We are a small firm that builds bomb disposal equipment to order, usually one or two machines for a police or army team at a time.
Our customers ask for one remote-controlled tracked robot, with variable width, an arm and cameras, for trains and buses as well as stairs and open ground.

1. Volume is about 30 a year. Paint, radios and accessories change with the customer. Works cost should stay under €110,000.
2. At its widest it may measure 680 mm overall, arm stowed. It must narrow by remote control to pass between seats 450 mm apart and 450 mm high; above the seats 650 mm is free. At full width it must stand with the empty arm stretched out sideways.
3. It lifts 80 kg close in front of itself. On level ground it places 10 kg 1.5 m ahead of its tracks. Empty, it reaches 2.4 m above the ground.
4. It grips objects up to 130 mm across, and carries the 80 kg by a handle without relying on friction. Our tools have the ISO 9409-1-50-4-M6 flange.
5. It drives at 4 km/h on the level, and climbs 40° slopes and stairs with 200 mm risers.
6. It works for five hours at a mean draw of 210 W from the BB-2590 packs that customers stock (28.8 V, 294 Wh, 112 x 62 x 127 mm). Gloved hands change them without tools.
7. It weighs 130 kg at most, so that four people can lift it into a van.
8. When it is stopped or loses its radio link, nothing may drop or roll away, and the cameras stay on.
9. It works in rain, dust and mud, and is hosed down afterwards.
10. The main camera looks from at least 1 m above the ground. Its support comes off without tools for transport.

# The design

**Narrow for a train, wide enough to stand**

Seats and stability pull against each other, so I settle the width first. I allow 46 kg for the arm, centred 0.9 m from the shoulder when stretched: about 406 N m. The rest is about 103 kg. On a fixed chassis 400 mm wide, that rest holds 103 x 9.81 x 0.20 = 202 N m about the track's edge, while the arm tips with 406 - 90 = 316 N m. It falls over. At 680 mm it is 344 against 253 N m, and it stands. The width has to change.

Each side becomes a module that slides 140 mm on two 30 mm steel guides through a central spine. A self-locking Tr20 x 4 screw moves it. Half the robot's weight scrubbing sideways at a friction of 0.8 asks 585 N; the drive gives 1,500 N. With the whole robot and 80 kg on one track's edge, 2,246 N act 293 mm from the bush; shared evenly by two guides, that is 242 MPa in each. A load ahead of the guides also pitches the module, so I allow half as much again: 363 MPa. Quenched and tempered 42CrMo4 (yield 750 MPa) carries that; standing on one corner is to be tested.

A long main track with separate flippers is the usual undercarriage. Here the guides' free ends must pass out between the opposite wheels when the robot narrows, and a main belt would lie in their way. So I use four triangular tracks, each on a driven wheel and two idlers, and each frame turns as a flipper. With the flippers' heels on the floor they bear over 920 mm. Noses of a 40° stair with 200 mm risers lie 311 mm apart, so at least two are under that length. But the tracks leave a gap in the middle, and how the robot rides over it is to be tested.

One 900 W gearmotor a side drives both wheels through 08B chains. At 640°/s and a 125 mm pitch radius the track runs 1.40 m/s. A 40° slope asks 149 x 9.81 x sin 40° = 940 N; the motors' rated 80 N m a side gives 1,280 N. The packs' lasting 40 A is 1.15 kW, so it climbs slower than it drives on the level. If one wheel takes a side's peak of 150 N m, its chain pulls 2.7 kN, against 18 kN.

Lifting the front on two flipper tips puts 365 N on each, 0.4 m out: 146 N m. The gear is rated at 178.

**An arm that folds flat**

Links in one plane would stack up when folded. I set upper arm and forearm side by side, 159 mm apart, so that they fold into a flat Z. The reach ahead asks for a forearm of about 750 mm, which would fold 100 mm past the shoulder. A 690 mm forearm with a 300 mm telescope stops 40 mm past it, and reaches 240 mm further. Shoulder to fingertip is then 650 + 990 + 543 = 2,183 mm.

For 80 kg close in I take the load 0.6 m ahead of the shoulder, with the forearm level and the hand hanging.

- Shoulder: 471 N m for the load and about 125 for the arm, against 688 rated.
- Elbow: 542 + 142 = 684 N m, against 688. At 70% efficiency the motor must give 6.1 N m, and it has 6.2. That is too close for guessed weights and efficiency: both must be settled before release.
- Forearm roll: the hand hangs 160 mm beside the forearm, so load and hand ask 140 N m, against 178. That is the price of the flat fold.
- Wrist pitch: little with the hand hanging. With the hand level, about 420 N m, inside the gear's 484 peak, for short moves only. The motor must then give 3.75 N m and is rated at 1.5; its peak has to be checked.
- Telescope: load, wrist and hand hanging straight down are 942 N, against 2,000.
- Gripper roll: 80 kg held 100 mm off its axis asks 78 N m, against 80; beyond that the hand must hang.
- Turret: on a 20° slope the stretched arm with 10 kg asks about 210 N m, against 382.

At full stretch 80 kg alone would put 1,690 N m on the shoulder, whose peak is 1,534. The controller reads a load ring under the turret and the tilt, and stops the arm earlier.

Telescope and gripper roll have bought actuators. The other joints use hollow 160:1 strain wave gears with frameless motors, because the cables can run through the middle. Flippers and turret take housed units. A housed unit for shoulder and elbow is about 214 mm across; bare gear sets in my own 166 mm housings keep the joints slim. Crossed roller bearings carry the outputs.

The upper arm tube is 92 mm across, turned to 86 where it enters its sockets. Through the screw holes there, the gear's full peak gives about 100 MPa nominal in 6061-T6. The telescope's square inner tube sees about 80 MPa with 80 kg at full extension. Against a yield of 275 MPa, notches at the holes, up to threefold, and fatigue are still to be worked out.

The jaws run on parallel links, drawn by a 5 kN self-locking actuator. Each finger presses with 2,500 x 22.7 / 77.3, about 735 N, when shut. At a friction of 0.5 two fingers hold 735 N, less than the 785 N of the load. A vee across the fingers therefore hooks the handle. Palm, fingers and links are 7075; the cranks and the crosshead that they slide in are steel. Bolted straight to the crosshead, the actuator's rod would stand about 18 mm out of the tool face, where other tools sit. So the rod ends 7 mm behind that face, and a 25 mm steel sleeve on the crosshead's screw bridges the gap and leaves with the gripper. The gripper's camera plugs into the rim of the tool flange.

**Thirty a year**

Castings would need a pattern for every housing and every later change. I mill frame, deck and joint housings from 6061 plate and turn the drums, motor cans and upper arm tube. The price aim decides this, and makes me repeat parts: shoulder and elbow share one joint housing, and one flipper strut serves all four corners. Hoods and domed covers are sintered PA12, so inside corners and bosses cost nothing extra. Only the tracks get a mould: 120 belts a year pay for it, and the rubber must close round an aramid cord that fixes the pitch of its lugs. Battery tray, box lid, belly plate and the turret's flat covers are laser-cut 5052 sheet.

**Packs, cables and stopping**

Four packs hold 1,176 Wh. They stand in a box between the rear tracks, 12 mm from each at the narrowest width and 10 at the screw heads. Plugs face a cable lane, so each pack lifts straight out. Four thumb screws hold the hatch.

Loops of cable feed the side modules. One trunk passes a slip ring and the hollow shafts, and a spiral cable opens with the telescope. There are no hoses. The stop circuit opens two contactors in series, which drops the brakes; radio and cameras are fed ahead of them. Width screws and jaws lock themselves.

Bushes go into the frame first, then the finished side modules, deck and battery box. Turret, arm and mast follow. For service the telescope pulls out of the elbow whole. A track comes off once the outer wheel disc and outer idlers are removed and the tip idler is drawn back.

**Against the brief**

1. Cost: not costed, so the €110,000 isn't shown until every part is priced. Plate and tube work, repeated parts and a single moulded piece serve it. Radio bracket and rails take customers' changes.
2. Width: met at the narrowest, 400 mm over the tracks for 450. At the widest, 680 leaves no tolerance, so the stop pins must halt the modules sooner. Above the seats, elbow and camera head make it 528 mm, of 650. Standing with the arm sideways: 344 against 253 N m on paper, to be tested. Below 480 mm the flippers cannot use their whole range, since they would meet the guides' ends.
3. 80 kg close in: the drives stay within their ratings on paper, but the elbow by less than 1%, too little to count as shown; lift and stability to be tested. 10 kg ahead: with the flippers turned onto their outer faces, body and modules hold 59 kg m, the arm takes 26, and 33 / 1.81 m leaves about 18 kg; to be tested. To the side it is less. Reach: met, 1.75 m ahead for 1.5 and 2.69 m up for 2.4.
4. Grip: met, 150 mm for 130. Handles: met on paper; in the vee, without friction, the flank's slope and the links' lean let 80 kg spread each finger with 785 / 2 x (11 / 14 + 20.7 / 77.3), about 413 N, against 735. Tool flange: met. Its recess takes spigots up to 6 mm long. Once the gripper is off, the jaws' rod is drawn in behind the recess's floor, and neither pin nor cable stands out of the tool face.
5. Speed: met, 5.0 km/h for 4. Slope and stairs: drive force met, grip and balance to be tested. 40° needs a friction of 0.84, above the 0.8 assumed for scrubbing, so the cleats must give more.
6. Running time: met with new packs, 1,176 / 210 = 5.6 h for 5; age or frost can use up that margin, so a set below 1,050 Wh must be replaced and the buyer asked how cold it gets. Pack change without tools: met; with gloves, to be tested.
7. Mass: missed. Body 25, side modules 36, wheels and flippers 30, turret and mast 12 and arm 46 make 149 kg. The sliding width and four flipper drives cost most of the excess; a ramp or a fifth person is needed. For four people the arm must unlatch at the shoulder, cables included: 149 - 46 leaves 103 kg, to which the latch adds. It must not give way at the shoulder's peak of 1,534 N m, which is to be tested, and the buyer must say whether two lifts will do. The latch must be made before release; the model still lacks it.
8. Holding when stopped: brakes or self-locking screws on every axis that carries load. A watchdog is there to open the contactors on a lost link, and the cameras are fed ahead of them; all to be tested.
9. Rain and hosing: lip seals on wheels, flippers, turret and the arm's main joints, O-rings or gaskets under the covers of deck, batteries and arm joints; to be tested. Chain cases, battery tray, hand shell, camera ball, the deck's underside, the turret drum's foot and the turret's flat covers still need seals at their joints. Other weak spots would be the camera head's pan and tilt and the gripper camera's cable. So the camera servos have lip seals; the sealant to bed them in isn't in the model yet. A lip 82 mm round that presses with 0.2 N on each millimetre, at a friction of 0.8, drags 82 x 0.2 x 0.8 x 0.013 = 0.17 N m, out of 2. The cable's way through the hood has walls, a plug shuts the hole for the pan servo's screws, and the tilt pin's hole has a closed end. The gripper camera's socket is a sealed one.
10. Camera height: met, 1.11 m to the lens for 1 m. A clamping lever and a plug release the mast. The 16 mm plug would have no play in a cable hole of its own size, so the foot's is 18 mm, with a slit grommet to match.

design.py (build123d, millimetres) builds the pieces and their assembly, and ends with product, the parts list, where each made piece names the folder of its shop programs. Part 1 of 5:

FILE: design.py
"""Variable-width tracked bomb disposal robot: four flippers, a seven-axis arm and a camera mast."""

import math
from collections import namedtuple
from functools import cache

from build123d import *


# ---------------------------------------------------------------- sizes
# Screws: coarse pitch, clearance hole, head diameter and key of ISO 4762
PITCH = {3: 0.5, 4: 0.7, 5: 0.8, 6: 1.0, 8: 1.25, 10: 1.5, 12: 1.75}
CLEAR = {3: 3.4, 4: 4.5, 5: 5.5, 6: 6.6, 8: 9.0, 10: 11.0, 12: 13.5}
HEAD = {3: 5.5, 4: 7.0, 5: 8.5, 6: 10.0, 8: 13.0, 10: 16.0, 12: 18.0}
KEY = {3: 2.5, 4: 3, 5: 4, 6: 5, 8: 6, 10: 8, 12: 10}
LEAD_IN, TIGHT, SLIP = 0.5, -0.02, 0.05  # on a bore that presses, and on one that slides
WARM_TIGHT, JOURNAL_FIT = -0.025, 0.01  # a bearing seat N7, since aluminium lets go as it warms, and a journal k5
FLOATING = 0.02  # a bearing seat H7, in which the second bearing of a shaft finds its own place
BEARINGS = {"6807": (35, 47, 7), "6905": (25, 42, 9), "6005": (25, 47, 12), "6202": (15, 35, 11), "6811": (55, 72, 9), "RB10016": (100, 140, 16), "RB7013": (70, 100, 13)}
SKIN = 3  # wall of the sintered covers
GASKET, GASKET_ROOM = 4, 2.9  # closed-cell foam, free and squeezed
SEAL_CORD, SEAL_ROOM, SEAL_GROOVE, LIP_PLAY, LIP_WALL, LIP_LENGTH = 3, 2.3, 3.9, 0.4, 5, 8  # O-ring on a cover's lip

# Joint drives: strain wave gear, frameless motor, brake and encoder on one hollow shaft; z = 0 is the output face
Drive = namedtuple("Drive", "size case output length case_circle case_screw case_count out_circle out_screw out_count dowel wave stator gap stack grip brake")
FLIPPER_DRIVE = Drive(32, 142, 112, 36, 132, 5, 12, 80, 6, 8, 0, 13, 104, 68, 12, 5.5, 80)
TURRET_DRIVE = Drive(40, 170, 132, 50, 158, 6, 12, 78, 8, 8, 49, 15, 115, 76, 22, 14, 80)
ARM_DRIVE = Drive(50, 170, 112, 96, 150, 8, 16, 78, 10, 8, 49, 19, 130, 96, 20, 14, 112)  # shoulder and elbow
WRIST_DRIVE = Drive(32, 110, 80, 73, 100, 5, 16, 60, 6, 8, 33, 13, 84, 60, 13, 13.5, 80)  # wrist pitch and forearm roll
# Flippers and turret take housed gear units. The arm takes the bare cup sets, size 50 (170 x 64) and size 32 (110 x 44), and has its own housings,
# output hubs and crossed roller bearings round them
Cup = namedtuple("Cup", "bearing spline pilot wall boss boss_thick boss_bore circle screw housing waist ring_circle ring_screw")
CUPS = {ARM_DRIVE: Cup("RB10016", 23, 135, 10, 80, 5, 40, 60, 12, 166, 164, 152, 5), WRIST_DRIVE: Cup("RB7013", 16, 90, 8, 52, 3.2, 26.1, 40, 8, 120, 112, 108, 4)}
HUB_FLANGE, SEAL_RING, CUP_WASHER, CUP_WALL, REGISTER = 13, 8, 3.04, 1, 4
DRIVE_RATIO = 160
DRIVE_FACE, DRIVE_SEAT = 4, 14  # outside and inside of the wall that carries a gear unit, under its output face
END_TURNS, CAN_WALL, CAN_FLANGE, CAN_BACK = 4, 3, 5, 9
ROTOR_BORE, ROTOR_JOURNAL, ROTOR_SEAT, OUTPUT_DOWEL = 29, 35, 38, 8
RETAINER, RETAINER_GROOVE = (33, 39.5, 1.5), 1.6  # a retaining ring for a shaft of 35: bore, outside and thickness
ENCODER_D, BRAKE_BORE, BRAKE_H, ENCODER_H, BRAKE_CIRCLE = 80, 44, 11, 4, 70
SLEEVE_D, SLEEVE_BORE, PILOT_D, SLIP_RING_STUB = 26, 23, 40, 20

# Side module, drawn in: x along the robot, y above the axles, z out from the robot's middle
HALF_BASE, AXLE_HEIGHT, WIDTH_STROKE = 260, 143, 140
HOUSING_R, HOUSING_WALL = 82, 3
CASE_IN, CASE_FLOOR, CASE_SPLIT, HOUSING_OUT = 1.5, 3.5, 40, 118
CASE_BEARING, END_FLOAT = 4, 1  # the wheel shaft's inner end, and the room behind its bearing
EAR_IN, EAR_TOP, GUIDE_HEIGHT = 88, 141, 112
GUIDE_X, GUIDE_D, GUIDE_SEAT, GUIDE_BORE, GUIDE_TIP = (-122, 78), 30, 30, 25, -200
WIDTH_SCREW_X, WIDTH_SCREW_TIP, WIDTH_MOTOR_D, WIDTH_MOTOR_NOSE = -26, -116, 52, 80
BELLOWS_D, BELLOWS_CUFF, BELLOWS_FOLDS, SHEATH_D, SHEATH_BORE, SHEATH_SEAT = 44, 28, 12, 25.4, 21.5, 12  # round the width screw
CHAIN_PITCH, CHAIN_WIDTH, CHAIN_PLATE, CHAIN_ROLLER, CHAIN_INSIDE = 12.7, 17, 11.8, 8.5, 7.75  # ISO 606 08B-1; its width is that over the pins
CHAIN_PLANES, SPROCKET_TEETH, SPROCKET_HUB = (16, 35), 27, (13, 38)
SPROCKET_PITCH_R = CHAIN_PITCH / 2 / math.sin(math.pi / SPROCKET_TEETH)
TRACTION_D, TRACTION_BOLTS = 90, 42
HOOD_HALF, HOOD_NECK, HOOD_OUT, HOOD_BOTTOM, HOOD_SHELF, HOOD_TOP = 75, 57, 184, -58, 66, 177
COVER_OUT = 192
DRIVE_BAY_X = 128

# Flipper: x from the wheel's axis towards the tip, y up, z out from the robot's middle
TRACK_MIDDLE, TRACK_WIDTH, BELT, CLEAT, CLEATS = 160, 80, 6, 14, 36
WHEEL_R, IDLER_R, RIM_R, SPOKES, WHEEL_TEETH = 123, 48, 112, 6, 20
HEEL, TIP, IDLER_DISH = (200, -75), (367, 159), 20.5
IDLER_SPAN, IDLER_COLLAR, AXLE_END = 28, 6, 17  # over and between an idler's two bearings
LUG_R, LUG_WIDTH = 7.5, 12
CORD, CORD_THICK, CORD_WIDTH = 2, 1.2, 72  # the layer of cords, from the belt's inner face
ARM_OUT = 134
STRUT_THICK, STRUT_BEAM, STRUT_BOSS, STRUT_HALF, STRUT_END, FOOT_REACH = 52, 30, 20, 22, 217, 147
TONGUE_END, TONGUE_HALF, TONGUE_FLOOR, TAKE_UP = 140, 15, -2, 6  # the tensioner's slide, and its travel each way
TRACK_STRETCH = 0.4  # the tip idler stands so much further out than the track is moulded for: 800 N in the belt
SHAFT_D, SHAFT_END, HUB_D, HUB_PILOT, HUB_CIRCLE, HUB_CAP = 25, 186, 84, 44, 68, 100
SHAFT_COLLAR, HUB_IN, INNER_PILOT, SHAFT_SEAL, FACE_SEAL, FLUTE_CIRCLE, FLUTE_D = (31, 5), 143, 56, (30, 42, 7), 60, 72, 26
INNER_WEB, OUTER_WEB = (137, 146), (184, 190)
WHEEL_KEY, SPROCKET_KEY = (164, 40), (25.5, 25)  # DIN 6885 A and B, 8 x 7: middle and length
HEEL_ANGLE = math.degrees(math.atan2(HEEL[1], HEEL[0]))
STRUT_ANGLE = math.degrees(math.atan2(TIP[1] - HEEL[1], TIP[0] - HEEL[0]))
STRUT_LENGTH = math.dist(HEEL, TIP)

# Central body
TURRET_X = -260
FRAME_BOTTOM, FRAME_TOP, DECK_TOP, COVER_TOP = 230, 286, 318, 345
SPINE_HALF, SPINE_END, NOSE_X, NOSE_HALF = 52, 148, -374, 100
DECK_HALF, DECK_FLOOR = 85, 292
BUSH_D, BUSH_LENGTH, SCRAPER_D, SCRAPER, BELLY_HALF, BELLY_REBATE = 34, 20, 38, 5, 40, 4.5
TUB_HALF, TUB_END, SPINE_WELL = 70, 136, 27
BOX_FRONT, BOX_REAR, BOX_HALF = SPINE_END, 455, 108  # it stands between the rear tracks at the narrowest width
BOX_BOTTOM, BOX_TOP, BULKHEAD, SHEET = 230, 332, 10, 2.28
HATCH_THICK, HATCH_LEDGE, LID_THICK, BOX_MOUTH = 17, 8, 3.42, (127.5, 97)
BATTERY, BATTERY_Y, BATTERY_SOCKET = (62, 127, 112), 32.5, 84  # BB-2590, on edge, with its socket in the end that faces the cable lane
NEST, PAD_LENGTH, PAD_WIDTH, FOAM = 6, 250, 40, 6
FUSE = (26, 12, 12)  # in its holder
BOARD, BOARD_AT, BOARD_HOLES = (110, 90, 1.6), (78, 0, 302), (50, 40)

# Turret
RING_D, RING_TOP, DRUM_D, DRUM_CIRCLE, TURRET_FACE = 224, 328, 200, 212, 376
TABLE_HALF, TABLE_TOP, CHANNEL = 102, 398, 10
SHOULDER_HEIGHT, SHOULDER_FACE, BRACKET_R, BRACKET_OUT = 503, 105, 85, 130

# Arm, folded
ELEVATION, UPPER_ARM, FOREARM, HAND_OFFSET = 28, 650, 690, 160
JOINT_R, JOINT_TOP, JOINT_DEPTH, NECK, NECK_HALF, JOINT_COVER = 93, -42, 136, 190, 56, 35
JOINT_FLANGE, JOINT_RELIEF = 13, 4  # the rim that takes the cover's screws, and the step behind it
TUBE_D, TUBE_SEAT, TUBE_BORE, SOCKET_DEPTH, TUBE_LEVEL = 92, 86, 79.375, 40, 89
BARREL_D, BARREL_BORE, BARREL_LENGTH, FOREARM_LEVEL, CAP_D = 112, 96, 126, 70, 140
SOCKET_D, SOCKET_COLLAR, SOCKET_END, SOCKET_SEAL, MOUNT_AT, MOUNT_THICK = 93, 106, 190, 162, -20, 12
OUTER_D, OUTER_SEAT, OUTER_WALL, OUTER_BORE, OUTER_END = 82.55, 82, 4.76, 73.5, 476  # the drawn tube is honed, and turned where the socket holds it
WIPER_CAP_D, WIPER, WIPER_ROOM = 89, 3, 2.6
BOX_TUBE, BOX_TUBE_WALL, BOX_TUBE_CORNER, TELESCOPE_STROKE = 50.8, 4.76, 7, 300
SLIDER, SLIDER_FLOOR, SLIDER_SPIGOT, PLUG, PLUG_SPIGOT, GUIDE_BUSH = (MOUNT_AT + MOUNT_THICK, 122), 104, 45, (487, 500), 30, 42
GUIDE_RING, GUIDE_RING_D = (-2, 23), 68.4  # a wear ring of ISO 10766, 25 x 2.5
BALL_SCREW, BALL_SCREW_LEAD, CONDUIT_D, CONDUIT_WALL, CONDUIT_END = (68, 440), 5, 9.525, 0.9, 424
COIL, COIL_R, COIL_TURNS = (16, 80), 26, 8.35  # the spiral cable, shut
Roll = namedtuple("Roll", "output circle screw flange sink")
GRIPPER_ROLL = Roll(72, 63, 4, 96, 5)
ROLL_BODY, ROLL_SEAT, ROLL_SHOULDER, ROLL_LENGTH = 72, 28, 10.5, 90
WRIST_R, WRIST_FACE, WRIST_BOTTOM, WRIST_COVER, WRIST_NECK, WRIST_SPIGOT = 61, 79, -137, 10, 76, 17
ROLL_D, ROLL_BORE, ROLL_FACE = 120, 110.6, FOREARM - PLUG[1]  # the drum of the forearm roll, and its output face from the wrist's axis

# Hand: x from the wrist's axis towards the fingertips, z = 0 on the wrist's output face
HAND_LEVEL = HAND_OFFSET - WRIST_FACE
BASE_TOP, HEAD_BACK, HEAD_FRONT, HEAD_R, SHELL_BACK, HAND_CAP = 20, 35, 80, 59, -68, 46
HAND_D, HAND_WALL, HAND_BORE, HAND_END, NOSE_END, TOOL_FACE = 114.3, 3.175, 108.5, 300, 312, 338  # the drawn tube is honed
SPINDLE_D, SPINDLE_BORE, SPINDLE_END, JAW_ACTUATOR_D = 55, 47.625, 326, 40
CAMERA_LEAD = (SPINDLE_BORE + JAW_ACTUATOR_D) / 4  # between the jaw actuator and the spindle
TOOL_RECESS, JAW_NOSE = 6.5, 5  # drawn in, the jaws' rod ends with its actuator's nose, behind the recess's floor

# Gripper: x from the tool face, y across the jaws
PALM_THICK, PALM_HALF, PALM_BASE, PALM_LENGTH, LINK_THICK = 52, 80, 16, 58, 15.6
CRANK_PIVOT, LINK_PIVOT, LINK_LENGTH, LEVER, LEVER_HEAD = (45, 42), (33, 68), 80, 26, 16
SHUT, SWING, FINGER_THICK, FINGER_TIP, PAD = -15, 58, 32, 205, 3
LEVER_LEAN = SWING / 2
VEE, VEE_TIP = (146, 180), (169, 17)  # across the fingers; its front flank is the steeper, and hooks the load

# Mast: x, y from the turret's axis
MAST_AT, MAST_FOOT, MAST_CLAMP, MAST_STEP, MAST_TOP = (-8, 174), 552, 642, 830, 1305
LOWER_MAST, UPPER_MAST, MAST_WALL = 41.275, 47.625, 3
RADIO_LEVEL, ANTENNA_LEVEL, ANTENNAS = 900, 750, [(104, -12), (126, 12)]
HEAD_REACH, HEAD_BEARING, HEAD_D, PAN_LEVEL, TILT_LEVEL, PAN = 94, 140, 132, 1214, 1112, 250
BALL_R, BALL_HALF, LENS_D = 56, 41, 44


# ---------------------------------------------------------------- sketches and holes
def polar(radius, angle, centre=(0, 0)):
    return centre[0] + radius * math.cos(math.radians(angle)), centre[1] + radius * math.sin(math.radians(angle))


def turned(point, angle, centre=(0, 0)):
    """A point given along and across a line that leaves centre at this angle."""
    return polar(point[1], angle + 90, polar(point[0], angle, centre))


def on_circle(diameter, count, start=0):
    return [polar(diameter / 2, start + 360 * k / count) for k in range(count)]


def corners(x, y, centre=(0, 0)):
    return [(centre[0] + i * x, centre[1] + j * y) for i, j in ((1, 1), (-1, 1), (-1, -1), (1, -1))]


def mirrored(points):
    """Half an outline on the side of -y, completed about the x axis."""
    return points + [(p[0], -p[1], *p[2:]) for p in reversed(points)]


def tangent_normal(a, b):
    """The angle of the outward normal of the line that runs anticlockwise from circle a to circle b."""
    return math.degrees(math.atan2(b[1] - a[1], b[0] - a[0]) - math.asin((b[2] - a[2]) / math.dist(a[:2], b[:2]))) - 90


def wrap(circles):
    """The face inside a line drawn anticlockwise round circles (x, y, radius); a negative radius is an inside corner."""
    normals, edges = [tangent_normal(a, b) for a, b in zip(circles, circles[1:] + circles[:1])], []
    for k, (x, y, r) in enumerate(circles):
        before, after, (nx, ny, nr) = normals[k - 1], normals[k], circles[(k + 1) % len(circles)]
        sweep = (after - before) % 360 if r > 0 else -((before - after) % 360)
        if r:
            edges.append(Edge.make_three_point_arc(*(polar(r, before + sweep * t, (x, y)) for t in (0, 0.5, 1))))
        edges.append(Edge.make_line(polar(r, after, (x, y)), polar(nr, after, (nx, ny))))
    return Face(Wire(edges))


def outline(points, radius=0):
    """An anticlockwise polygon with rounded corners; a third number in a point is its own radius."""
    circles = []
    for before, point, after in zip(points[-1:] + points[:-1], points, points[1:] + points[:1]):
        here, r = Vector(point[:2]), point[2] if len(point) > 2 else radius
        back, on = (Vector(before[:2]) - here).normalized(), (Vector(after[:2]) - here).normalized()
        centre = here + (back + on).normalized() * (r / math.sin(math.radians(back.get_angle(on)) / 2))
        circles.append((centre.X, centre.Y, math.copysign(r, on.cross(back).Z)))
    return wrap(circles)


def panel(x0, x1, y0, y1, radius=0):
    return outline([(x0, y0), (x1, y0), (x1, y1), (x0, y1)], radius)


def curved_slot(radius, start, end, width):
    return Face(Wire([Edge.make_circle(radius, start_angle=start, end_angle=end)]).offset_2d(width / 2))


def box_outline(size, radius):
    return panel(-size / 2, size / 2, -size / 2, size / 2, radius)


def arch(radius, floor, corner=0):
    """A round top on upright sides, from floor below the centre."""
    return wrap([(radius - corner, corner - floor, corner), (0, 0, radius), (corner - radius, corner - floor, corner)])


def half_section(*steps):
    """The half section of a round piece through points (diameter, z); a third number is a chamfer there."""
    plain, points = [Vector(s[0] / 2, 0, s[1]) for s in steps], []
    for k, step in enumerate(steps):
        near = (plain[k - 1], plain[(k + 1) % len(steps)])
        points += [plain[k] + (n - plain[k]).normalized() * step[2] for n in near] if len(step) > 2 else [plain[k]]
    return Face(Wire.make_polygon(points))


def ring_section(bore, diameter, low, high, edge=0):
    broken = (edge,) if edge else ()
    inner = broken if bore else ()
    return half_section((bore, low, *inner), (diameter, low, *broken), (diameter, high, *broken), (bore, high, *inner))


def slab(face, low, high, mode=Mode.ADD, on=Plane.XY):
    """Extrudes a face from low to high along a plane's normal."""
    extrude(on.offset(low) * face, amount=high - low, dir=on.z_dir, mode=mode)


def disc(diameter, centre=(0, 0)):
    return Face(Wire.make_circle(diameter / 2, Plane((*centre, 0))))


def facing(way, points):
    """Places for holes and screws: z points out of the work."""
    return [Plane(origin=point, z_dir=way).location for point in points]


def above(z, points):
    return facing((0, 0, 1), [(*p, z) for p in points])


def below(z, points):
    return facing((0, 0, -1), [(*p, z) for p in points])


def around(diameter, z, count=4, start=0):
    return [Rot(0, 0, start + 360 * k / count) * Pos(diameter / 2, 0, z) * Rot(0, 90, 0) * Rot(0, 0, 45) for k in range(count)]


def sunk(places, depth):
    return [place * Pos(0, 0, -depth) for place in places]


def cut_round(places, *steps):
    with Locations(*places):
        add(Solid.revolve(half_section(*steps), 360, Axis.Z), mode=Mode.SUBTRACT)


def hole(places, diameter, depth):
    cut_round(places, (0, 0), (diameter, 0), (diameter, -depth), (0, -depth))


def seat(places, diameter, depth):
    """A bore that fits, with its lead-in."""
    cut_round(places, (0, 0), (diameter + 2 * LEAD_IN, 0), (diameter, -LEAD_IN), (diameter, -depth), (0, -depth))


def dowel_slot(diameter, centre, angle):
    """For the second of two dowels: it clocks the piece, and is free along the line between them."""
    return wrap([(*polar(side, angle, centre), (diameter + SLIP) / 2) for side in (-0.5, 0.5)])


def tapped(places, size, engaged):
    """A blind thread for a screw that goes in so far, with the tap drill's hole under it."""
    thread, core = engaged + 2 * PITCH[size], round(size - PITCH[size], 1)
    cut_round(places, (0, 0), (size, 0), (size, -thread), (core, -thread), (core, -thread - 2 * PITCH[size]), (0, -thread - 2 * PITCH[size]))


def counterbored(places, size, depth, sink):
    cut_round(places, (0, 0), (HEAD[size] + 1, 0), (HEAD[size] + 1, -sink), (CLEAR[size], -sink), (CLEAR[size], -depth), (0, -depth))


def countersunk(places, size, depth, sink=0):
    head = 2.24 * size + 2 * sink  # ISO 10642
    cut_round(places, (0, 0), (head, 0), (CLEAR[size], (CLEAR[size] - head) / 2), (CLEAR[size], -depth), (0, -depth))


def rim(builder, side):
    """The outer edges of the top (1) or bottom (-1) face."""
    return builder.faces().filter_by(Plane.XY).sort_by(Axis.Z)[-1 if side > 0 else 0].outer_wire().edges()


def mouth(builder):
    """The edges of the one pocket in the bottom face."""
    return builder.faces().filter_by(Plane.XY).sort_by(Axis.Z)[0].inner_wires()[0].edges()


def cover_lip(room, low):
    """It enters a housing's pocket, whose outline at any inset is room, and carries the O-ring inside the cover's screws."""
    middle = low + LIP_LENGTH / 2
    slab(room(LIP_PLAY) - room(LIP_WALL), low, low + LIP_LENGTH)
    slab(room(0) - room(SEAL_ROOM), middle - SEAL_GROOVE / 2, middle + SEAL_GROOVE / 2, Mode.SUBTRACT)


ACROSS_X = Plane.YZ  # sketch in y, z
ACROSS_Y = Plane.XZ  # sketch in x, z; its normal is -y
ORIGIN = [(0, 0)]


# ---------------------------------------------------------------- joint drives
def can_floor(drive):
    return -(drive.length + drive.stack + 2 * END_TURNS + 2)


def can_back(drive):
    return can_floor(drive) - CAN_BACK


def drive_end(drive):
    return can_back(drive) - BRAKE_H - ENCODER_H


def stack_top(drive):
    return -(drive.length + 1 + END_TURNS)


def case_points(drive):
    return on_circle(drive.case_circle, drive.case_count, 180 / drive.case_count)


def output_points(drive):
    return on_circle(drive.out_circle, drive.out_count, 180 / drive.out_count)


def output_dowel(drive):
    return [polar(drive.dowel, 45)]


def pitch_d(drive):
    """A strain wave gear's size is its pitch diameter in tenths of an inch."""
    return round(2.54 * drive.size)


def front_bearing(drive):
    return -drive.length - END_TURNS


def wave_back(drive):
    return REGISTER + 1 - drive.length


def wave_front(drive):
    return wave_back(drive) + drive.wave


def spline_top(drive):
    return CUPS[drive].spline - drive.length


def shelf(drive):
    """The outside of the wall that a gear housing stands on; the circular spline lies against its inside."""
    return spline_top(drive) + CUPS[drive].wall


def hub_end(drive):
    return -HUB_FLANGE - BEARINGS[CUPS[drive].bearing][2]


def cup_floor(drive):
    return hub_end(drive) - CUP_WASHER - CUPS[drive].boss_thick


def cup_points(drive):
    return on_circle(CUPS[drive].circle, 8)


def ring_points(drive):
    return on_circle(CUPS[drive].ring_circle, 12)


BRAKE_POINTS = on_circle(BRAKE_CIRCLE, 3, 60)


def drive_wall(drive, centre=(0, 0), face=0):
    """Seal bore and threads in the wall that carries a gear unit."""
    place = Pos(*centre, face)
    seat([place * p for p in above(-DRIVE_FACE, ORIGIN)], drive.output + 10, DRIVE_SEAT - DRIVE_FACE)
    hole([place * p for p in below(-DRIVE_SEAT, case_points(drive))], drive.case_screw, DRIVE_SEAT - DRIVE_FACE)


def cup_wall(drive):
    """One bore centres gear housing and circular spline, and one circle of screws clamps the wall between them."""
    seat(above(shelf(drive), ORIGIN), CUPS[drive].pilot + 0.02, CUPS[drive].wall)
    hole(above(shelf(drive), case_points(drive)), CLEAR[drive.case_screw], CUPS[drive].wall)


def output_seat(drive, top, bore):
    """Register, middle hole and counterbores of a link that lies from z = -2 to top on a drive's output."""
    seat(below(-2, ORIGIN), drive.output + 0.05, 2)
    hole(above(top, ORIGIN), bore, top)
    counterbored(above(top, output_points(drive)), drive.out_screw, top, top - drive.grip)
    if drive.dowel:
        hole(above(top, output_dowel(drive)), OUTPUT_DOWEL + 0.1, top)


def motor_can(drive):
    """The brake's flange shuts the rotor's rear bearing in against its shoulder."""
    face, floor, back, outside = -drive.length, can_floor(drive), can_back(drive), drive.stator + 2 * CAN_WALL
    shoulder, shield = stack_top(drive) - drive.stack, drive.stator + CAN_WALL
    with BuildPart() as can:
        revolve(half_section(
            (drive.stator + 0.04, face + 2, 0.3), (shield, face + 2), (shield, face + REGISTER, 0.3), (outside - 0.03, face + REGISTER, 0.3), (outside - 0.03, face), (drive.case - 0.4, face),
            (drive.case - 0.4, face - CAN_FLANGE, LEAD_IN), (outside, face - CAN_FLANGE), (outside, floor - CAN_WALL, 1), (drive.brake + 1, floor - CAN_WALL),
            (drive.brake + 1, back, LEAD_IN), (47 + WARM_TIGHT, back, LEAD_IN), (47 + WARM_TIGHT, back + 7), (43.5, back + 7), (43.5, floor), (drive.stator - 3, floor), (drive.stator - 3, shoulder),
            (drive.stator + 0.04, shoulder)), Axis.Z)
        hole(above(face, case_points(drive)), CLEAR[drive.case_screw], CAN_FLANGE)
        hole(below(back, BRAKE_POINTS), 3, CAN_BACK)
        hole(around(outside, floor + 4, 1), 6.5, 8)  # motor leads
    return can.part


def motor_shield(drive):
    """Pressed into the can, and shut in by the gear; the rotor's front bearing floats in it."""
    low, web, top, rim_d = front_bearing(drive), 2 - drive.length, REGISTER - drive.length, drive.stator + CAN_WALL + 0.05
    with BuildPart() as shield:
        revolve(half_section((47 + FLOATING, low), (53, low, LEAD_IN), (53, web), (rim_d, web, 0.3), (rim_d, top), (47 + FLOATING, top, LEAD_IN)), Axis.Z)
    return shield.part


def rotor_section(drive):
    nose, front, rear, end, journal = wave_front(drive) + RETAINER_GROOVE + 2, front_bearing(drive), can_back(drive) + 7, drive_end(drive), ROTOR_JOURNAL + JOURNAL_FIT
    return half_section((ROTOR_BORE, nose, 0.3), (journal, nose, LEAD_IN), (journal, front), (ROTOR_SEAT, front, 0.3), (ROTOR_SEAT, rear, 0.3), (journal, rear),
                        (journal, end, LEAD_IN), (ROTOR_BORE, end, 0.3))


def retainer_grooves(drive):
    return [(can_back(drive) - RETAINER_GROOVE, can_back(drive)), (wave_front(drive), wave_front(drive) + RETAINER_GROOVE)]


def rotor_shaft(drive):
    """One retaining ring holds the rear bearing against its shoulder; the other holds the wave generator and the front bearing against theirs."""
    with BuildPart() as shaft:
        revolve(rotor_section(drive), Axis.Z)
        for groove in retainer_grooves(drive):
            revolve(ring_section(RETAINER[0], ROTOR_SEAT, *groove), Axis.Z, mode=Mode.SUBTRACT)
    return shaft.part


def cable_sleeve(drive):
    """Turns with the output, and keeps the cable off the fast shaft."""
    with BuildPart() as sleeve:
        revolve(ring_section(SLEEVE_BORE, SLEEVE_D + 0.05, drive_end(drive), -4, 0.3), Axis.Z)
    return sleeve.part


def gear_housing(drive):
    """The drum round the flexspline's cup; it holds the outer ring of the output bearing."""
    cup, top, floor, foot = CUPS[drive], -DRIVE_FACE - SEAL_RING, hub_end(drive), shelf(drive)
    bore, race = pitch_d(drive) + 4, BEARINGS[cup.bearing][1] + FLOATING
    with BuildPart() as housing:
        revolve(half_section(
            (bore, foot - REGISTER, 0.3), (cup.pilot - 0.02, foot - REGISTER, LEAD_IN), (cup.pilot - 0.02, foot), (cup.waist, foot, LEAD_IN), (cup.waist, floor - 3),
            (cup.housing, floor - 3, LEAD_IN), (cup.housing, top, LEAD_IN), (race, top, LEAD_IN), (race, floor), (bore, floor)), Axis.Z)
        tapped(below(foot, case_points(drive)), drive.case_screw, 2 * drive.case_screw + 1)
        tapped(above(top, ring_points(drive)), cup.ring_screw, 8)
        hole(below(foot, on_circle(drive.case_circle - 1, drive.case_count)), drive.case_screw + 3.5, floor - foot - 4)  # they save weight
    return housing.part


def seal_ring(drive):
    """Its spigot clamps the output bearing's outer ring."""
    cup, low, spigot = CUPS[drive], -DRIVE_FACE - SEAL_RING, BEARINGS[CUPS[drive].bearing][1] - SLIP
    with BuildPart() as ring_part:
        revolve(half_section((drive.output + 10, -HUB_FLANGE), (spigot, -HUB_FLANGE, 0.3), (spigot, low), (cup.housing, low, LEAD_IN), (cup.housing, -DRIVE_FACE, LEAD_IN),
                             (drive.output + 10, -DRIVE_FACE, LEAD_IN)), Axis.Z)
        countersunk(above(-DRIVE_FACE, ring_points(drive)), cup.ring_screw, SEAL_RING)
    return ring_part.part


def output_hub(drive):
    """Between the flexspline and the next link; a spigot centres the larger cup, and the cable sleeve the smaller."""
    cup, end, journal = CUPS[drive], hub_end(drive), BEARINGS[CUPS[drive].bearing][0] + JOURNAL_FIT
    tip, spigot = end - CUP_WASHER - 3, cup.boss_bore - 0.04
    centring = [(SLEEVE_D, tip, LEAD_IN), (spigot, tip, LEAD_IN), (spigot, end)] if drive is ARM_DRIVE else [(SLEEVE_D, end, LEAD_IN)]
    with BuildPart() as hub:
        revolve(half_section(*centring, (journal, end, LEAD_IN), (journal, -HUB_FLANGE), (drive.output, -HUB_FLANGE), (drive.output, 0, 1), (PILOT_D, 0, LEAD_IN),
                             (PILOT_D, -3), (SLEEVE_D, -3)), Axis.Z)
        tapped(above(0, output_points(drive)), drive.out_screw, drive.out_screw + 8)
        tapped(below(end, cup_points(drive)), cup.screw, cup.screw + 5.8)
        hole(above(0, output_dowel(drive)), OUTPUT_DOWEL + TIGHT, 10)
    return hub.part


def cup_washer(drive):
    """Under the flexspline's boss; its rim holds the output bearing's inner ring on the hub."""
    cup = CUPS[drive]
    with BuildPart() as washer:
        slab(disc(drive.output - 1) - disc(cup.boss_bore + 0.4), 0, CUP_WASHER)
        hole(above(CUP_WASHER, cup_points(drive)), CLEAR[cup.screw], CUP_WASHER)
    return washer.part


def make_flipper_motor_can():
    return motor_can(FLIPPER_DRIVE)


def make_turret_motor_can():
    return motor_can(TURRET_DRIVE)


def make_arm_motor_can():
    return motor_can(ARM_DRIVE)


def make_wrist_motor_can():
    return motor_can(WRIST_DRIVE)


def make_flipper_motor_shield():
    return motor_shield(FLIPPER_DRIVE)


def make_turret_motor_shield():
    return motor_shield(TURRET_DRIVE)


def make_arm_motor_shield():
    return motor_shield(ARM_DRIVE)


def make_wrist_motor_shield():
    return motor_shield(WRIST_DRIVE)


def make_flipper_rotor_shaft():
    return rotor_shaft(FLIPPER_DRIVE)


def make_turret_rotor_shaft():
    return rotor_shaft(TURRET_DRIVE)


def make_arm_rotor_shaft():
    return rotor_shaft(ARM_DRIVE)


def make_wrist_rotor_shaft():
    return rotor_shaft(WRIST_DRIVE)


def make_turret_cable_sleeve():
    return cable_sleeve(TURRET_DRIVE)


def make_arm_cable_sleeve():
    return cable_sleeve(ARM_DRIVE)


def make_wrist_cable_sleeve():
    return cable_sleeve(WRIST_DRIVE)


def make_arm_gear_housing():
    return gear_housing(ARM_DRIVE)


def make_wrist_gear_housing():
    return gear_housing(WRIST_DRIVE)


def make_arm_seal_ring():
    return seal_ring(ARM_DRIVE)


def make_wrist_seal_ring():
    return seal_ring(WRIST_DRIVE)


def make_arm_output_hub():
    return output_hub(ARM_DRIVE)


def make_wrist_output_hub():
    return output_hub(WRIST_DRIVE)


def make_arm_cup_washer():
    return cup_washer(ARM_DRIVE)


def make_wrist_cup_washer():
    return cup_washer(WRIST_DRIVE)


# ---------------------------------------------------------------- side modules
HUBS = [(-HALF_BASE, 0), (HALF_BASE, 0)]
FLIPPER_FACE = HOUSING_OUT + DRIVE_FACE
CASE_SCREWS = corners(62, 75) + corners(186, 75)
CASE_DOWELS = [(-124, 75), (124, -75)]
GUIDES = [(x, GUIDE_HEIGHT) for x in GUIDE_X]
WIDTH_SCREW = (WIDTH_SCREW_X, GUIDE_HEIGHT)
WIDTH_MOTOR_SCREWS = corners(22, 22, WIDTH_SCREW)
HOOD_SCREWS = [(66, 55), (-66, 55), (-66, -47), (66, -47)]
SIDE_COVER_SCREWS = corners(42, 57, (0, 4)) + [(-70, 4), (70, 4)]
HOOD_SLOPE = (HOOD_TOP + 4, 126), (106, 162)
AXIS_DRIVE_SCREWS = corners(36, 36, (DRIVE_BAY_X, 0))
SIDE_CAMERA_AT = (GUIDE_X[0], EAR_TOP, (EAR_IN + HOUSING_OUT) / 2)
SIDE_CAMERA_POINTS = [(-16, 0), (16, 0)]
SIDE_CAMERA_SCREWS = facing((0, 1, 0), [(SIDE_CAMERA_AT[0] + x, EAR_TOP, SIDE_CAMERA_AT[2]) for x, _ in SIDE_CAMERA_POINTS])
STOP_PINS = (-WIDTH_STROKE - SPINE_HALF - 2.5, SPINE_HALF + 2.5)  # they meet the spine beside the wipers, at the widest and at the narrowest
MODULE_BREATHER = above(HOUSING_OUT, [(-62, 0)])  # under the hood
GUIDE_SCREWS = facing((0, 1, 0), [(x, EAR_TOP, SIDE_CAMERA_AT[2]) for x in GUIDE_X])
HOOD_LEADS, LAMP_LEAD = (0, 63), (-40, 158)
LEADS = {8: (3, 61), 4: (-2, 68), 3: (-6, 63)}  # by diameter, where they pass the grommet
MODULE_GLAND = facing((0, 1, 0), [(51, EAR_TOP, 101)])


def housing_outline():
    return wrap([(*hub, HOUSING_R) for hub in HUBS])


def housing_room():
    """Inside the wall, and round the bosses of its screws and dowels."""
    with BuildSketch() as room:
        add(wrap([(*hub, HOUSING_R - HOUSING_WALL) for hub in HUBS]))
        with Locations(*CASE_SCREWS, *CASE_DOWELS):
            Circle(6.5, mode=Mode.SUBTRACT)
        fillet([v for v in room.vertices() if abs(v.X) < HALF_BASE - 1 and abs(abs(v.Y) - HOUSING_R + HOUSING_WALL) < 0.01], 10)
    return room.sketch


def housing_bay(start, end, low=-HOUSING_R, high=HOUSING_R):
    """A stretch of the room, outside the registers of the flipper drives, with round corners."""
    with BuildSketch() as bay:
        add(housing_room())
        add(panel(start, end, low, high), mode=Mode.INTERSECT)
        with Locations(*HUBS):
            Circle(FLIPPER_DRIVE.case / 2 + 3, mode=Mode.SUBTRACT)
        offset(amount=-9.9)
        offset(amount=9.9)
    return bay.sketch


def make_side_housing():
    floor = FLIPPER_FACE - DRIVE_SEAT
    with BuildPart() as housing:
        slab(housing_outline(), CASE_SPLIT, HOUSING_OUT)
        slab(outline([(-170, 70, 0), (126, 70, 0), (126, HOUSING_R, 0), (101, HOUSING_R), (101, EAR_TOP), (-56, EAR_TOP, 4), (-56, HOUSING_R),
                      (-101, HOUSING_R), (-101, EAR_TOP, 4), (-143, EAR_TOP, 4), (-143, HOUSING_R), (-170, HOUSING_R, 0)], 10), EAR_IN, HOUSING_OUT)
        slab(housing_room(), CASE_SPLIT, floor - 4, Mode.SUBTRACT)
        slab(housing_bay(-HALF_BASE, HALF_BASE), floor - 4, floor, Mode.SUBTRACT)
        slab(housing_bay(-HALF_BASE, -HOOD_HALF), floor, floor + 7, Mode.SUBTRACT)
        slab(housing_bay(HOOD_HALF, HALF_BASE), floor, floor + 5, Mode.SUBTRACT)
        for pocket in (panel(-52, 52, -76, -50, 10), panel(-52, -13, 50, 76, 10), panel(13, 52, 50, 76, 10), panel(49, HOOD_HALF - 3, -34, 34, 10),
                       housing_bay(HOOD_HALF, HALF_BASE, low=44), housing_bay(HOOD_HALF, HALF_BASE, high=-44)):
            slab(pocket, floor, floor + 7, Mode.SUBTRACT)
        for hub in HUBS:
            seat(below(floor - 4, [hub]), FLIPPER_DRIVE.case + 2 * SLIP, 4)
            drive_wall(FLIPPER_DRIVE, hub, FLIPPER_FACE)
        seat(above(HOUSING_OUT, ORIGIN), TRACTION_D + 0.05, 10)
        hole(above(HOUSING_OUT, corners(TRACTION_BOLTS, TRACTION_BOLTS)), 6, 10)
        hole(above(HOUSING_OUT, HOOD_SCREWS), 5, 10)
        hole(above(HOUSING_OUT, AXIS_DRIVE_SCREWS), 4, 5)
        hole(above(HOUSING_OUT, [HOOD_LEADS]), 18, 14)
        hole(MODULE_BREATHER, 12, 10)  # M12 x 1.5
        seat(below(EAR_IN, GUIDES), GUIDE_SEAT, 30)
        hole(GUIDE_SCREWS, 6, 16)
        hole(below(EAR_IN, [WIDTH_SCREW]), WIDTH_MOTOR_D + 0.05, 30)
        slab(panel(6, SHEATH_D / 2 + 1.3 - WIDTH_SCREW_X, HOUSING_R + 4, EAR_TOP - 6, 10), EAR_IN, HOUSING_OUT, Mode.SUBTRACT)  # the other module's screw
        hole(below(EAR_IN, WIDTH_MOTOR_SCREWS), CLEAR[4], 30)
        tapped(below(CASE_SPLIT, CASE_SCREWS), 5, 12)
        seat(below(CASE_SPLIT, CASE_DOWELS), 6 + TIGHT, 10)
        tapped(SIDE_CAMERA_SCREWS, 4, 8)
        hole(MODULE_GLAND, 16, 11)
        hole(MODULE_GLAND, 14.5, 16)
        hole(MODULE_GLAND, 11, EAR_TOP - 64)
    return housing.part


def make_chain_case():
    with BuildPart() as case:
        slab(housing_outline(), CASE_IN, CASE_SPLIT)
        slab(housing_room(), CASE_FLOOR, CASE_SPLIT, Mode.SUBTRACT)
        for hub in HUBS:
            slab(disc(52, hub), CASE_FLOOR, CASE_BEARING + 9)
        seat(above(CASE_BEARING + 9, HUBS), 42 + FLOATING, 9 + END_FLOAT)  # the 6905 floats; the 6005 at the wheel places the shaft
        counterbored(below(CASE_IN, CASE_SCREWS), 5, CASE_SPLIT - CASE_IN, 10)
        seat(above(CASE_SPLIT, CASE_DOWELS[:1]), 6 + SLIP, 12)
        slab(dowel_slot(6, CASE_DOWELS[1], math.degrees(math.atan2(*CASE_DOWELS[1][::-1]))), CASE_SPLIT - 12, CASE_SPLIT, Mode.SUBTRACT)
    return case.part


def make_width_guide():
    with BuildPart() as guide:
        revolve(half_section(
            (GUIDE_BORE, GUIDE_TIP), (GUIDE_D - 0.04, GUIDE_TIP, 1), (GUIDE_D - 0.04, EAR_IN - 4), (34, EAR_IN - 4), (34, EAR_IN, LEAD_IN), (GUIDE_SEAT + 0.04, EAR_IN),
            (GUIDE_SEAT + 0.04, HOUSING_OUT, 1), (GUIDE_BORE, HOUSING_OUT)), Axis.Z)
        hole([place for z in STOP_PINS for place in around(GUIDE_D, z, 1, 90)], 5 + TIGHT, GUIDE_D)
        hole(around(GUIDE_D, SIDE_CAMERA_AT[2], 1, 90), 6.2, 6)
    return guide.part


def make_screw_sheath():
    """It stands out of the spine, and takes the width screw's free end as the robot narrows."""
    top = -WIDTH_SCREW_TIP - SPINE_HALF + 5
    with BuildPart() as sheath:
        revolve(half_section((SHEATH_BORE, -SHEATH_SEAT), (SHEATH_D, -SHEATH_SEAT, LEAD_IN), (SHEATH_D, top, 1), (0, top), (0, top - 2), (SHEATH_BORE, top - 2)), Axis.Z)
    return sheath.part


def hood_form(inset):
    """The box between the wheels with its sloping plate, smaller all round by inset."""
    half, neck, bottom, out = HOOD_HALF - inset, HOOD_NECK - inset, HOOD_BOTTOM + inset, HOOD_OUT + inset
    top, knee = HOOD_SLOPE
    with BuildPart() as form:
        slab(outline([(-half, bottom), (half, bottom), (half, HOOD_SHELF), (neck, 88 - inset), (neck, HOOD_TOP - inset), (-neck, HOOD_TOP - inset),
                      (-neck, 88 - inset), (-half, HOOD_SHELF)], 7 - inset), HOUSING_OUT - inset, out)
        slab(outline([(-70, 100, 0), (HOOD_TOP + 4, 100, 0), (top[0], top[1] - inset, 0), (knee[0] - inset, knee[1] - inset), (92 - inset, 164 - inset),
                      (HOOD_SHELF + 6 - inset, HOOD_OUT - inset, 0), (HOOD_SHELF - 4, HOOD_OUT - inset, 0), (HOOD_SHELF - 4, out + 1, 0), (-70, out + 1, 0)], 5),
             -80, 80, Mode.INTERSECT, ACROSS_X)
    return form.part


def make_motor_hood():
    with BuildPart() as hood:
        add(hood_form(0))
        add(hood_form(SKIN), mode=Mode.SUBTRACT)
        slab(panel(-55, 55, EAR_TOP + 1, HOOD_TOP - 2, 5), HOUSING_OUT, HOUSING_OUT + SKIN)
        hole(below(HOUSING_OUT, [LAMP_LEAD]), 5, SKIN)
        for point in HOOD_SCREWS:
            slab(disc(15, point), HOUSING_OUT, HOOD_OUT)
        counterbored(above(HOOD_OUT, HOOD_SCREWS), 5, HOOD_OUT - HOUSING_OUT, 5.5)
        for point in SIDE_COVER_SCREWS:
            slab(disc(9, point), HOOD_OUT - 10, HOOD_OUT)
        hole(above(HOOD_OUT, SIDE_COVER_SCREWS), 4, 8.5)  # heat-set inserts
        slope = math.degrees(math.atan2(HOOD_SLOPE[0][1] - HOOD_SLOPE[1][1], HOOD_SLOPE[0][0] - HOOD_SLOPE[1][0]))
        slab(outline([turned(p, slope, HOOD_SLOPE[1]) for p in ((3, -1), (72, -1), (72, 1.2), (3, 1.2))]), 8 - HOOD_NECK, HOOD_NECK - 8, on=ACROSS_X)  # raised plate
    return hood.part


def make_side_cover():
    with BuildPart() as cover:
        slab(outline([(-HOOD_HALF, HOOD_BOTTOM), (HOOD_HALF, HOOD_BOTTOM), (HOOD_HALF, HOOD_SHELF), (-HOOD_HALF, HOOD_SHELF)], 7), HOOD_OUT, COVER_OUT)
        chamfer(rim(cover, 1), 2.5)
        slab(panel(-63, 63, HOOD_BOTTOM + 12, HOOD_SHELF - 12, 8), HOOD_OUT, COVER_OUT - SKIN, Mode.SUBTRACT)
        counterbored(above(COVER_OUT, SIDE_COVER_SCREWS), 3, COVER_OUT - HOOD_OUT, 3.5)
    return cover.part


# ---------------------------------------------------------------- wheels and flippers
FOOT_SCREWS = [(FOOT_REACH, y) for y in (-16, 16)]
BACK_POCKETS = [(128, 22), (170, 20)]  # start and length
HEEL_POCKETS = [wrap([(-28, 19, 7), (0, 0, -25), (28, 18, 7), (52, 32, 7), (38, 55, 7), (-36, 36, 7)]),
                wrap([(32, -11, 7), (116, -11, 7), (116, 11, 7), (62, 11, 7), (33, -4, 7)])]
FOOT_DOWELS = [(FOOT_REACH, y) for y in (-34, 34)]
CLAMP_POINTS, JACK_AT, JACK_EAR = [(160, 0), (200, 0)], (33, 6), STRUT_END + 2 * TAKE_UP
JACK_LUG = facing((-1, 0, 0), [(STRUT_END - 14, *JACK_AT)])
HUB_POINTS = on_circle(HUB_CIRCLE, SPOKES, 30)
KEYWAYS = [WHEEL_KEY, (SPROCKET_KEY[0], SPROCKET_KEY[1] + 8)]  # the square-ended key lies between the round ends


def keyway():
    return panel(0, SHAFT_D / 2 + 3.3, -4, 4)  # DIN 6885


def make_wheel_shaft():
    """The cap's screw clamps hub, seal sleeve and the 6005's inner ring against its collar."""
    journal, collar = SHAFT_D + JOURNAL_FIT, FLIPPER_FACE - SHAFT_COLLAR[1]
    with BuildPart() as shaft:
        revolve(half_section((0, 133.9), (13, 130), (13, CASE_BEARING), (journal, CASE_BEARING, LEAD_IN), (journal, SPROCKET_HUB[1]), (27, SPROCKET_HUB[1]), (27, collar),
                             (SHAFT_COLLAR[0], collar), (SHAFT_COLLAR[0], FLIPPER_FACE), (journal, FLIPPER_FACE), (journal, SHAFT_END, LEAD_IN), (0, SHAFT_END)), Axis.Z)
        for middle, length in KEYWAYS:
            slab(wrap([(0, middle - length / 2 + 4, 4), (0, middle + length / 2 - 4, 4)]), SHAFT_D / 2 - 4, SHAFT_D, Mode.SUBTRACT, ACROSS_X)
        tapped(above(SHAFT_END, ORIGIN), 10, 16)
    return shaft.part


def make_wheel_hub():
    with BuildPart() as hub:
        revolve(half_section(
            (SHAFT_D + 0.03, HUB_IN, 0.3), (INNER_PILOT - 0.1, HUB_IN, LEAD_IN), (INNER_PILOT - 0.1, INNER_WEB[1]),
            (HUB_D, INNER_WEB[1], 1), (HUB_D, OUTER_WEB[0], 1), (HUB_PILOT - 0.04, OUTER_WEB[0]), (HUB_PILOT - 0.04, SHAFT_END + 2, LEAD_IN),
            (SHAFT_D + 0.03, SHAFT_END + 2, LEAD_IN)), Axis.Z)
        slab(keyway(), HUB_IN, SHAFT_END + 2, Mode.SUBTRACT)
        hole(above(OUTER_WEB[0], HUB_POINTS), CLEAR[6], OUTER_WEB[0] - INNER_WEB[1])
        hole(above(OUTER_WEB[0], on_circle(FLUTE_CIRCLE, SPOKES)), FLUTE_D, OUTER_WEB[0] - INNER_WEB[1] + 0.5)
    return hub.part


def spoke_windows():
    """Between swept spokes, each with a brace that forks back to the rim."""
    reach = RIM_R - 2
    by_rim = lambda angle, r: (*polar(reach - r + 0.1, angle), r)
    large = wrap([(*polar(58, 20), 5), by_rim(46, 5), (0, 0, reach), by_rim(63, 5), (*polar(60, 60), 5)])
    small = wrap([(*polar(82, 77), 3.5), by_rim(73, 3.5), (0, 0, reach), by_rim(92, 3.5)])
    return [Rot(0, 0, k * 360 / SPOKES) * window for k in range(SPOKES) for window in (large, small)]


def make_sprocket_wheel():
    low, web, tread, top = *INNER_WEB, TRACK_MIDDLE - 8, TRACK_MIDDLE + 7
    with BuildPart() as wheel:
        revolve(half_section((INNER_PILOT, low), (HUB_D + 4, low), (2 * WHEEL_R, low + 4.5, 1), (2 * WHEEL_R, top), (2 * RIM_R, top), (2 * RIM_R, web), (INNER_PILOT, web, LEAD_IN)), Axis.Z)
        hole(above(top, on_circle(2 * WHEEL_R, WHEEL_TEETH, 270)), 2 * LUG_R + 3, top - tread)
        for window in spoke_windows():
            slab(window, low, web, Mode.SUBTRACT)
        hole(above(web, HUB_POINTS), 6, web - low)
    return wheel.part


def make_outer_wheel():
    low, top = TRACK_MIDDLE + 9, TRACK_MIDDLE + 38
    with BuildPart() as wheel:
        revolve(half_section(
            (HUB_PILOT, OUTER_WEB[0], LEAD_IN), (2 * WHEEL_R - 6, OUTER_WEB[0]), (2 * WHEEL_R - 6, low), (2 * WHEEL_R, low, LEAD_IN), (2 * WHEEL_R, top, 2),
            (2 * WHEEL_R - 10, top, 1), (2 * WHEEL_R - 10, OUTER_WEB[1] + 1), (2 * RIM_R, OUTER_WEB[1] + 1), (2 * RIM_R, OUTER_WEB[1]), (HUB_PILOT, OUTER_WEB[1])), Axis.Z)
        for window in spoke_windows():
            slab(window, *OUTER_WEB, Mode.SUBTRACT)
        hole(above(OUTER_WEB[1], HUB_POINTS), CLEAR[6], OUTER_WEB[1] - OUTER_WEB[0])
    return wheel.part


def wheel_cap_section():
    low, skirt, top = SHAFT_END + 2, OUTER_WEB[1] + 0.3, SHAFT_END + 11
    return half_section((CLEAR[10], low), (HUB_PILOT - 0.5, low, LEAD_IN), (HUB_PILOT - 0.5, skirt), (HUB_CAP, skirt), (HUB_CAP, top, 1), (22.4, top), (CLEAR[10], top - 5.7))


def make_wheel_cap():
    """It clamps the hub on the shaft, and covers the wheel's screws."""
    with BuildPart() as cap:
        revolve(wheel_cap_section(), Axis.Z)
        slab(disc(HUB_CAP - 10) - disc(HUB_PILOT + 4), OUTER_WEB[1], OUTER_WEB[1] + 4, Mode.SUBTRACT)
    return cap.part

def make_flipper_arm():
    """The wheel's bearing is shut in between its boss and the drive's output. The boss holds the shaft's seal, and an O-ring seals its face."""
    top, boss = ARM_OUT - FLIPPER_FACE, HUB_IN - 1 - FLIPPER_FACE
    with BuildPart() as arm:
        slab(wrap([(0, 0, 64), (FOOT_REACH, -34, 12), (FOOT_REACH, 34, 12)]), -2, top)
        slab(outline([(66, -38), (130, -32), (130, 32), (66, 38)], 10), -2, top, Mode.SUBTRACT)
        slab(curved_slot(64, 95, 265, 32), top - 7, top, Mode.SUBTRACT)
        slab(disc(INNER_PILOT - 4), top, boss)
        output_seat(FLIPPER_DRIVE, top, SHAFT_SEAL[1])
        seat(above(boss, ORIGIN), SHAFT_SEAL[1], boss - top)
        slab(disc(FACE_SEAL + SEAL_GROOVE) - disc(FACE_SEAL - SEAL_GROOVE), 0, SEAL_ROOM, Mode.SUBTRACT)
        seat(below(0, ORIGIN), 47 + WARM_TIGHT, top)  # 6005
        counterbored(below(-2, FOOT_SCREWS), 8, top + 2, 8.5)
        seat(above(top, FOOT_DOWELS[:1]), 10 + SLIP, top + 2)
        slab(dowel_slot(10, FOOT_DOWELS[1], 90), -2, top, Mode.SUBTRACT)
    return arm.part


def idler_seats(centre):
    """Two 6202, one from each side against a shoulder; the idlers clamp their inner rings on the axle's collar."""
    seat(above(IDLER_SPAN / 2, centre) + below(-IDLER_SPAN / 2, centre), 35 + WARM_TIGHT, (IDLER_SPAN - IDLER_COLLAR) / 2)
    hole(above(IDLER_SPAN / 2, centre), 31, IDLER_SPAN)


def make_flipper_strut():
    """Along x from the heel's axle towards the tip's; its foot lies on the flipper arm, and the tensioner slides in its channel."""
    half, beam, boss, lug = STRUT_THICK / 2, STRUT_BEAM / 2, STRUT_BOSS / 2, STRUT_END - 14
    foot = lambda points: [turned((x - math.hypot(*HEEL), y), HEEL_ANGLE - STRUT_ANGLE) for x, y in points]
    collar = lambda side, reach: [(lug - 7 - (reach < 30), side * (STRUT_HALF + 7), -7), (lug + 3, side * reach, 3), (STRUT_END - 3, side * reach, 3)]
    low, high = foot([FOOT_DOWELS[0], (FOOT_REACH, 48)])
    along = lambda start, length: panel(start, start + length, 4 - STRUT_HALF, STRUT_HALF - 4, 7)
    with BuildPart() as strut:
        slab(wrap([(*low, 12), (0, 0, 30), (70, -STRUT_HALF - 30, -30), *collar(-1, STRUT_HALF + 5), *collar(1, JACK_AT[0] + 6)[::-1], (84, STRUT_HALF + 16, -16), (*high, 12)]), -beam, beam)
        slab(wrap([(*low, 12), (*high, 12)]), -half, half)
        hole(above(beam, ORIGIN) + below(-beam, ORIGIN), 2 * IDLER_R + 6, beam - boss)
        for pocket in HEEL_POCKETS:
            slab(pocket, 1.5, beam, Mode.SUBTRACT)
            slab(pocket, -beam, -1.5, Mode.SUBTRACT)
        for pocket in BACK_POCKETS:
            slab(along(*pocket), -beam, TONGUE_FLOOR - 3, Mode.SUBTRACT)
        slab(panel(TONGUE_END - TAKE_UP - 4, STRUT_END + 10, -TONGUE_HALF - 0.1, TONGUE_HALF + 0.1, 7), TONGUE_FLOOR, beam, Mode.SUBTRACT)
        slab(disc(44), -IDLER_SPAN / 2, IDLER_SPAN / 2)
        idler_seats(ORIGIN)
        hole(below(-beam, CLAMP_POINTS), 8, beam + TONGUE_FLOOR)
        hole(JACK_LUG, 8, 14)
        tapped(above(half, foot(FOOT_SCREWS)) + below(-half, foot(FOOT_SCREWS)), 8, 19.5)
        hole(above(half, foot(FOOT_DOWELS)), 10 + TIGHT, STRUT_THICK)
    return strut.part


def make_track_tensioner():
    """It carries the tip idler. Drawn back, it lets the track slip on; then a jack screw pushes its ear out, and two screws clamp it in the strut."""
    boss, half, ear, tip = IDLER_SPAN / 2, TONGUE_HALF, JACK_AT[0] + 6, (STRUT_LENGTH, 0)
    with BuildPart() as slide:
        slab(wrap([(TONGUE_END + 4, 4 - half, 4), (JACK_EAR + 22, -half - 10, -10), (*tip, 22), (JACK_EAR + 22, half + 10, -10), (JACK_EAR + 9, ear, 3), (JACK_EAR + 3, ear, 3),
                   (JACK_EAR - 7, half + 7, -7), (TONGUE_END + 4, half - 4, 4)]), TONGUE_FLOOR, boss)
        slab(wrap([(JACK_EAR + 4, 0, 7), (*tip, 21)]), -boss, TONGUE_FLOOR)
        for x, y in CLAMP_POINTS:
            slab(wrap([(x + side * TAKE_UP, y, CLEAR[8] / 2) for side in (-1, 1)]), TONGUE_FLOOR, boss, Mode.SUBTRACT)
        idler_seats([tip])
    return slide.part


def make_idler():
    hub, edge = IDLER_SPAN / 2, AXLE_END + 0.5
    with BuildPart() as idler:
        revolve(half_section((15.02, hub, LEAD_IN), (21, hub), (21, hub + 1), (58, AXLE_END), (68, AXLE_END + 3), (2 * IDLER_R, AXLE_END + 3, 1), (2 * IDLER_R, 38, 1.5), (90, 38, LEAD_IN),
                             (89, IDLER_DISH + 5), (85, IDLER_DISH + 3), (65, IDLER_DISH + 3), (55, IDLER_DISH), (CLEAR[8], IDLER_DISH), (CLEAR[8], edge), (15.02, edge)), Axis.Z)
    return idler.part


def make_idler_axle():
    collar = IDLER_COLLAR / 2
    with BuildPart() as axle:
        revolve(half_section((8, -AXLE_END), (14.99, -AXLE_END, LEAD_IN), (14.99, -collar), (18.5, -collar), (18.5, collar), (14.99, collar), (14.99, AXLE_END, LEAD_IN),
                             (8, AXLE_END)), Axis.Z)
    return axle.part


def belt_line(offset):
    return wrap([(0, 0, WHEEL_R + offset), (*HEEL, IDLER_R + offset), (*polar(-TRACK_STRETCH, STRUT_ANGLE, TIP), IDLER_R + offset)])


def cleat_places(count=CLEATS, shift=0):
    """Evenly along the cords, from the bottom of the wheel; y points out of the belt."""
    cords = belt_line(CORD).outer_wire()
    first = cords.param_at_point((0, -WHEEL_R - CORD, 0))
    spots = [(first + k / count + shift / CLEATS) % 1 for k in range(count)]
    return [Pos(cords @ t) * Rot(0, 0, math.degrees(math.atan2((cords % t).Y, (cords % t).X)) + 180) for t in spots]


def track_cord():
    """An endless layer of aramid cords on the pitch line: it carries the pull, and keeps the lugs' pitch."""
    with BuildPart() as cord:
        slab(belt_line(CORD + CORD_THICK / 2) - belt_line(CORD - CORD_THICK / 2), -CORD_WIDTH / 2, CORD_WIDTH / 2)
    return cord.part


def make_track():
    """Moulded round its cords, which lie on ribs of the mould."""
    root, crest = BELT - CORD - 2, BELT - CORD + CLEAT
    with BuildSketch() as lugs:
        with Locations(*[place * Pos(0, -CORD) for place in cleat_places()]):
            Circle(LUG_R)
        add(belt_line(CORD), mode=Mode.INTERSECT)
    with BuildSketch() as band:
        add(belt_line(BELT))
        with Locations(*cleat_places()):
            add(outline([(-8.5, root), (8.5, root), (2.5, crest), (-2.5, crest)]))
        add(belt_line(0), mode=Mode.SUBTRACT)
    with BuildPart() as track:
        slab(band.sketch, -TRACK_WIDTH / 2, TRACK_WIDTH / 2)
        slab(lugs.sketch, -LUG_WIDTH / 2, LUG_WIDTH / 2)
        add(track_cord(), mode=Mode.SUBTRACT)
        for place in cleat_places(CLEATS // 2, 0.5):
            rib = place * panel(-1.5, 1.5, -CORD - 1, CORD_THICK / 2)
            slab(rib & belt_line(CORD), -TRACK_WIDTH / 2, TRACK_WIDTH / 2, Mode.SUBTRACT)
            for low, high in ((-TRACK_WIDTH / 2, -CORD_WIDTH / 2), (CORD_WIDTH / 2, TRACK_WIDTH / 2)):
                slab(rib & belt_line(CORD + CORD_THICK / 2), low, high, Mode.SUBTRACT)
    return track.part


# ---------------------------------------------------------------- central body
TURRET_AXIS = (TURRET_X, 0)
GUIDE_LEVEL = AXLE_HEIGHT + GUIDE_HEIGHT
NOSE = [(NOSE_X, -62), (NOSE_X + 38, -NOSE_HALF), (-188, -NOSE_HALF)]
DECK_SCREWS = corners(55, 82, TURRET_AXIS)
TUB_SCREWS = corners(100, 38) + [(0, 38), (0, -38)]
DRUM_POINTS = on_circle(DRUM_CIRCLE, 8, 22.5)
COVER_SCREWS = corners(138, 79) + [(0, 79), (0, -79)]
BOX_SCREWS = [(y, 298) for y in (-78, -30, 30, 78)]
BOX_LEADS, BOX_LEADS_D, LOAD_RING_LEAD = (-56, 304), 22, (-162, -11)
COMPUTER_AT, FUSES_AT = (-28, 0), (-104, 0)
COMPUTER_SCREWS = corners(40, 52, COMPUTER_AT)
FUSE_SCREWS = [(FUSES_AT[0] + x, 0) for x in (-17, 17)]
BOARD_POINTS = corners(*BOARD_HOLES, BOARD_AT[:2])
SLIP_RING_SCREWS = [(TURRET_X, y) for y in (-34, 34)]
TURRET_DRIVE_AT = (TURRET_X - 80, 0)
WELL_FLOOR = FRAME_BOTTOM + 6
BELLY_SCREWS, BELLY_LEVEL = corners(100, 35) + [(0, 35), (0, -35)], FRAME_BOTTOM + BELLY_REBATE
CAMERA_SCREWS = [(-44, 0), (44, 0)]
FRONT_CAMERA_LEVEL, REAR_CAMERA_LEVEL = 260, 296
REAR_CAMERA_LEAD = (-28, REAR_CAMERA_LEVEL + 10)


def small_drive_points(centre):
    return [(centre[0], centre[1] + y) for y in (-19, 19)]


def spine_places(side, x):
    return facing((0, side, 0), [(x, side * SPINE_HALF, GUIDE_LEVEL)])


def nut_screws(side):
    return [p for x in (-21, 21) for p in spine_places(side, -side * WIDTH_SCREW_X + x)]
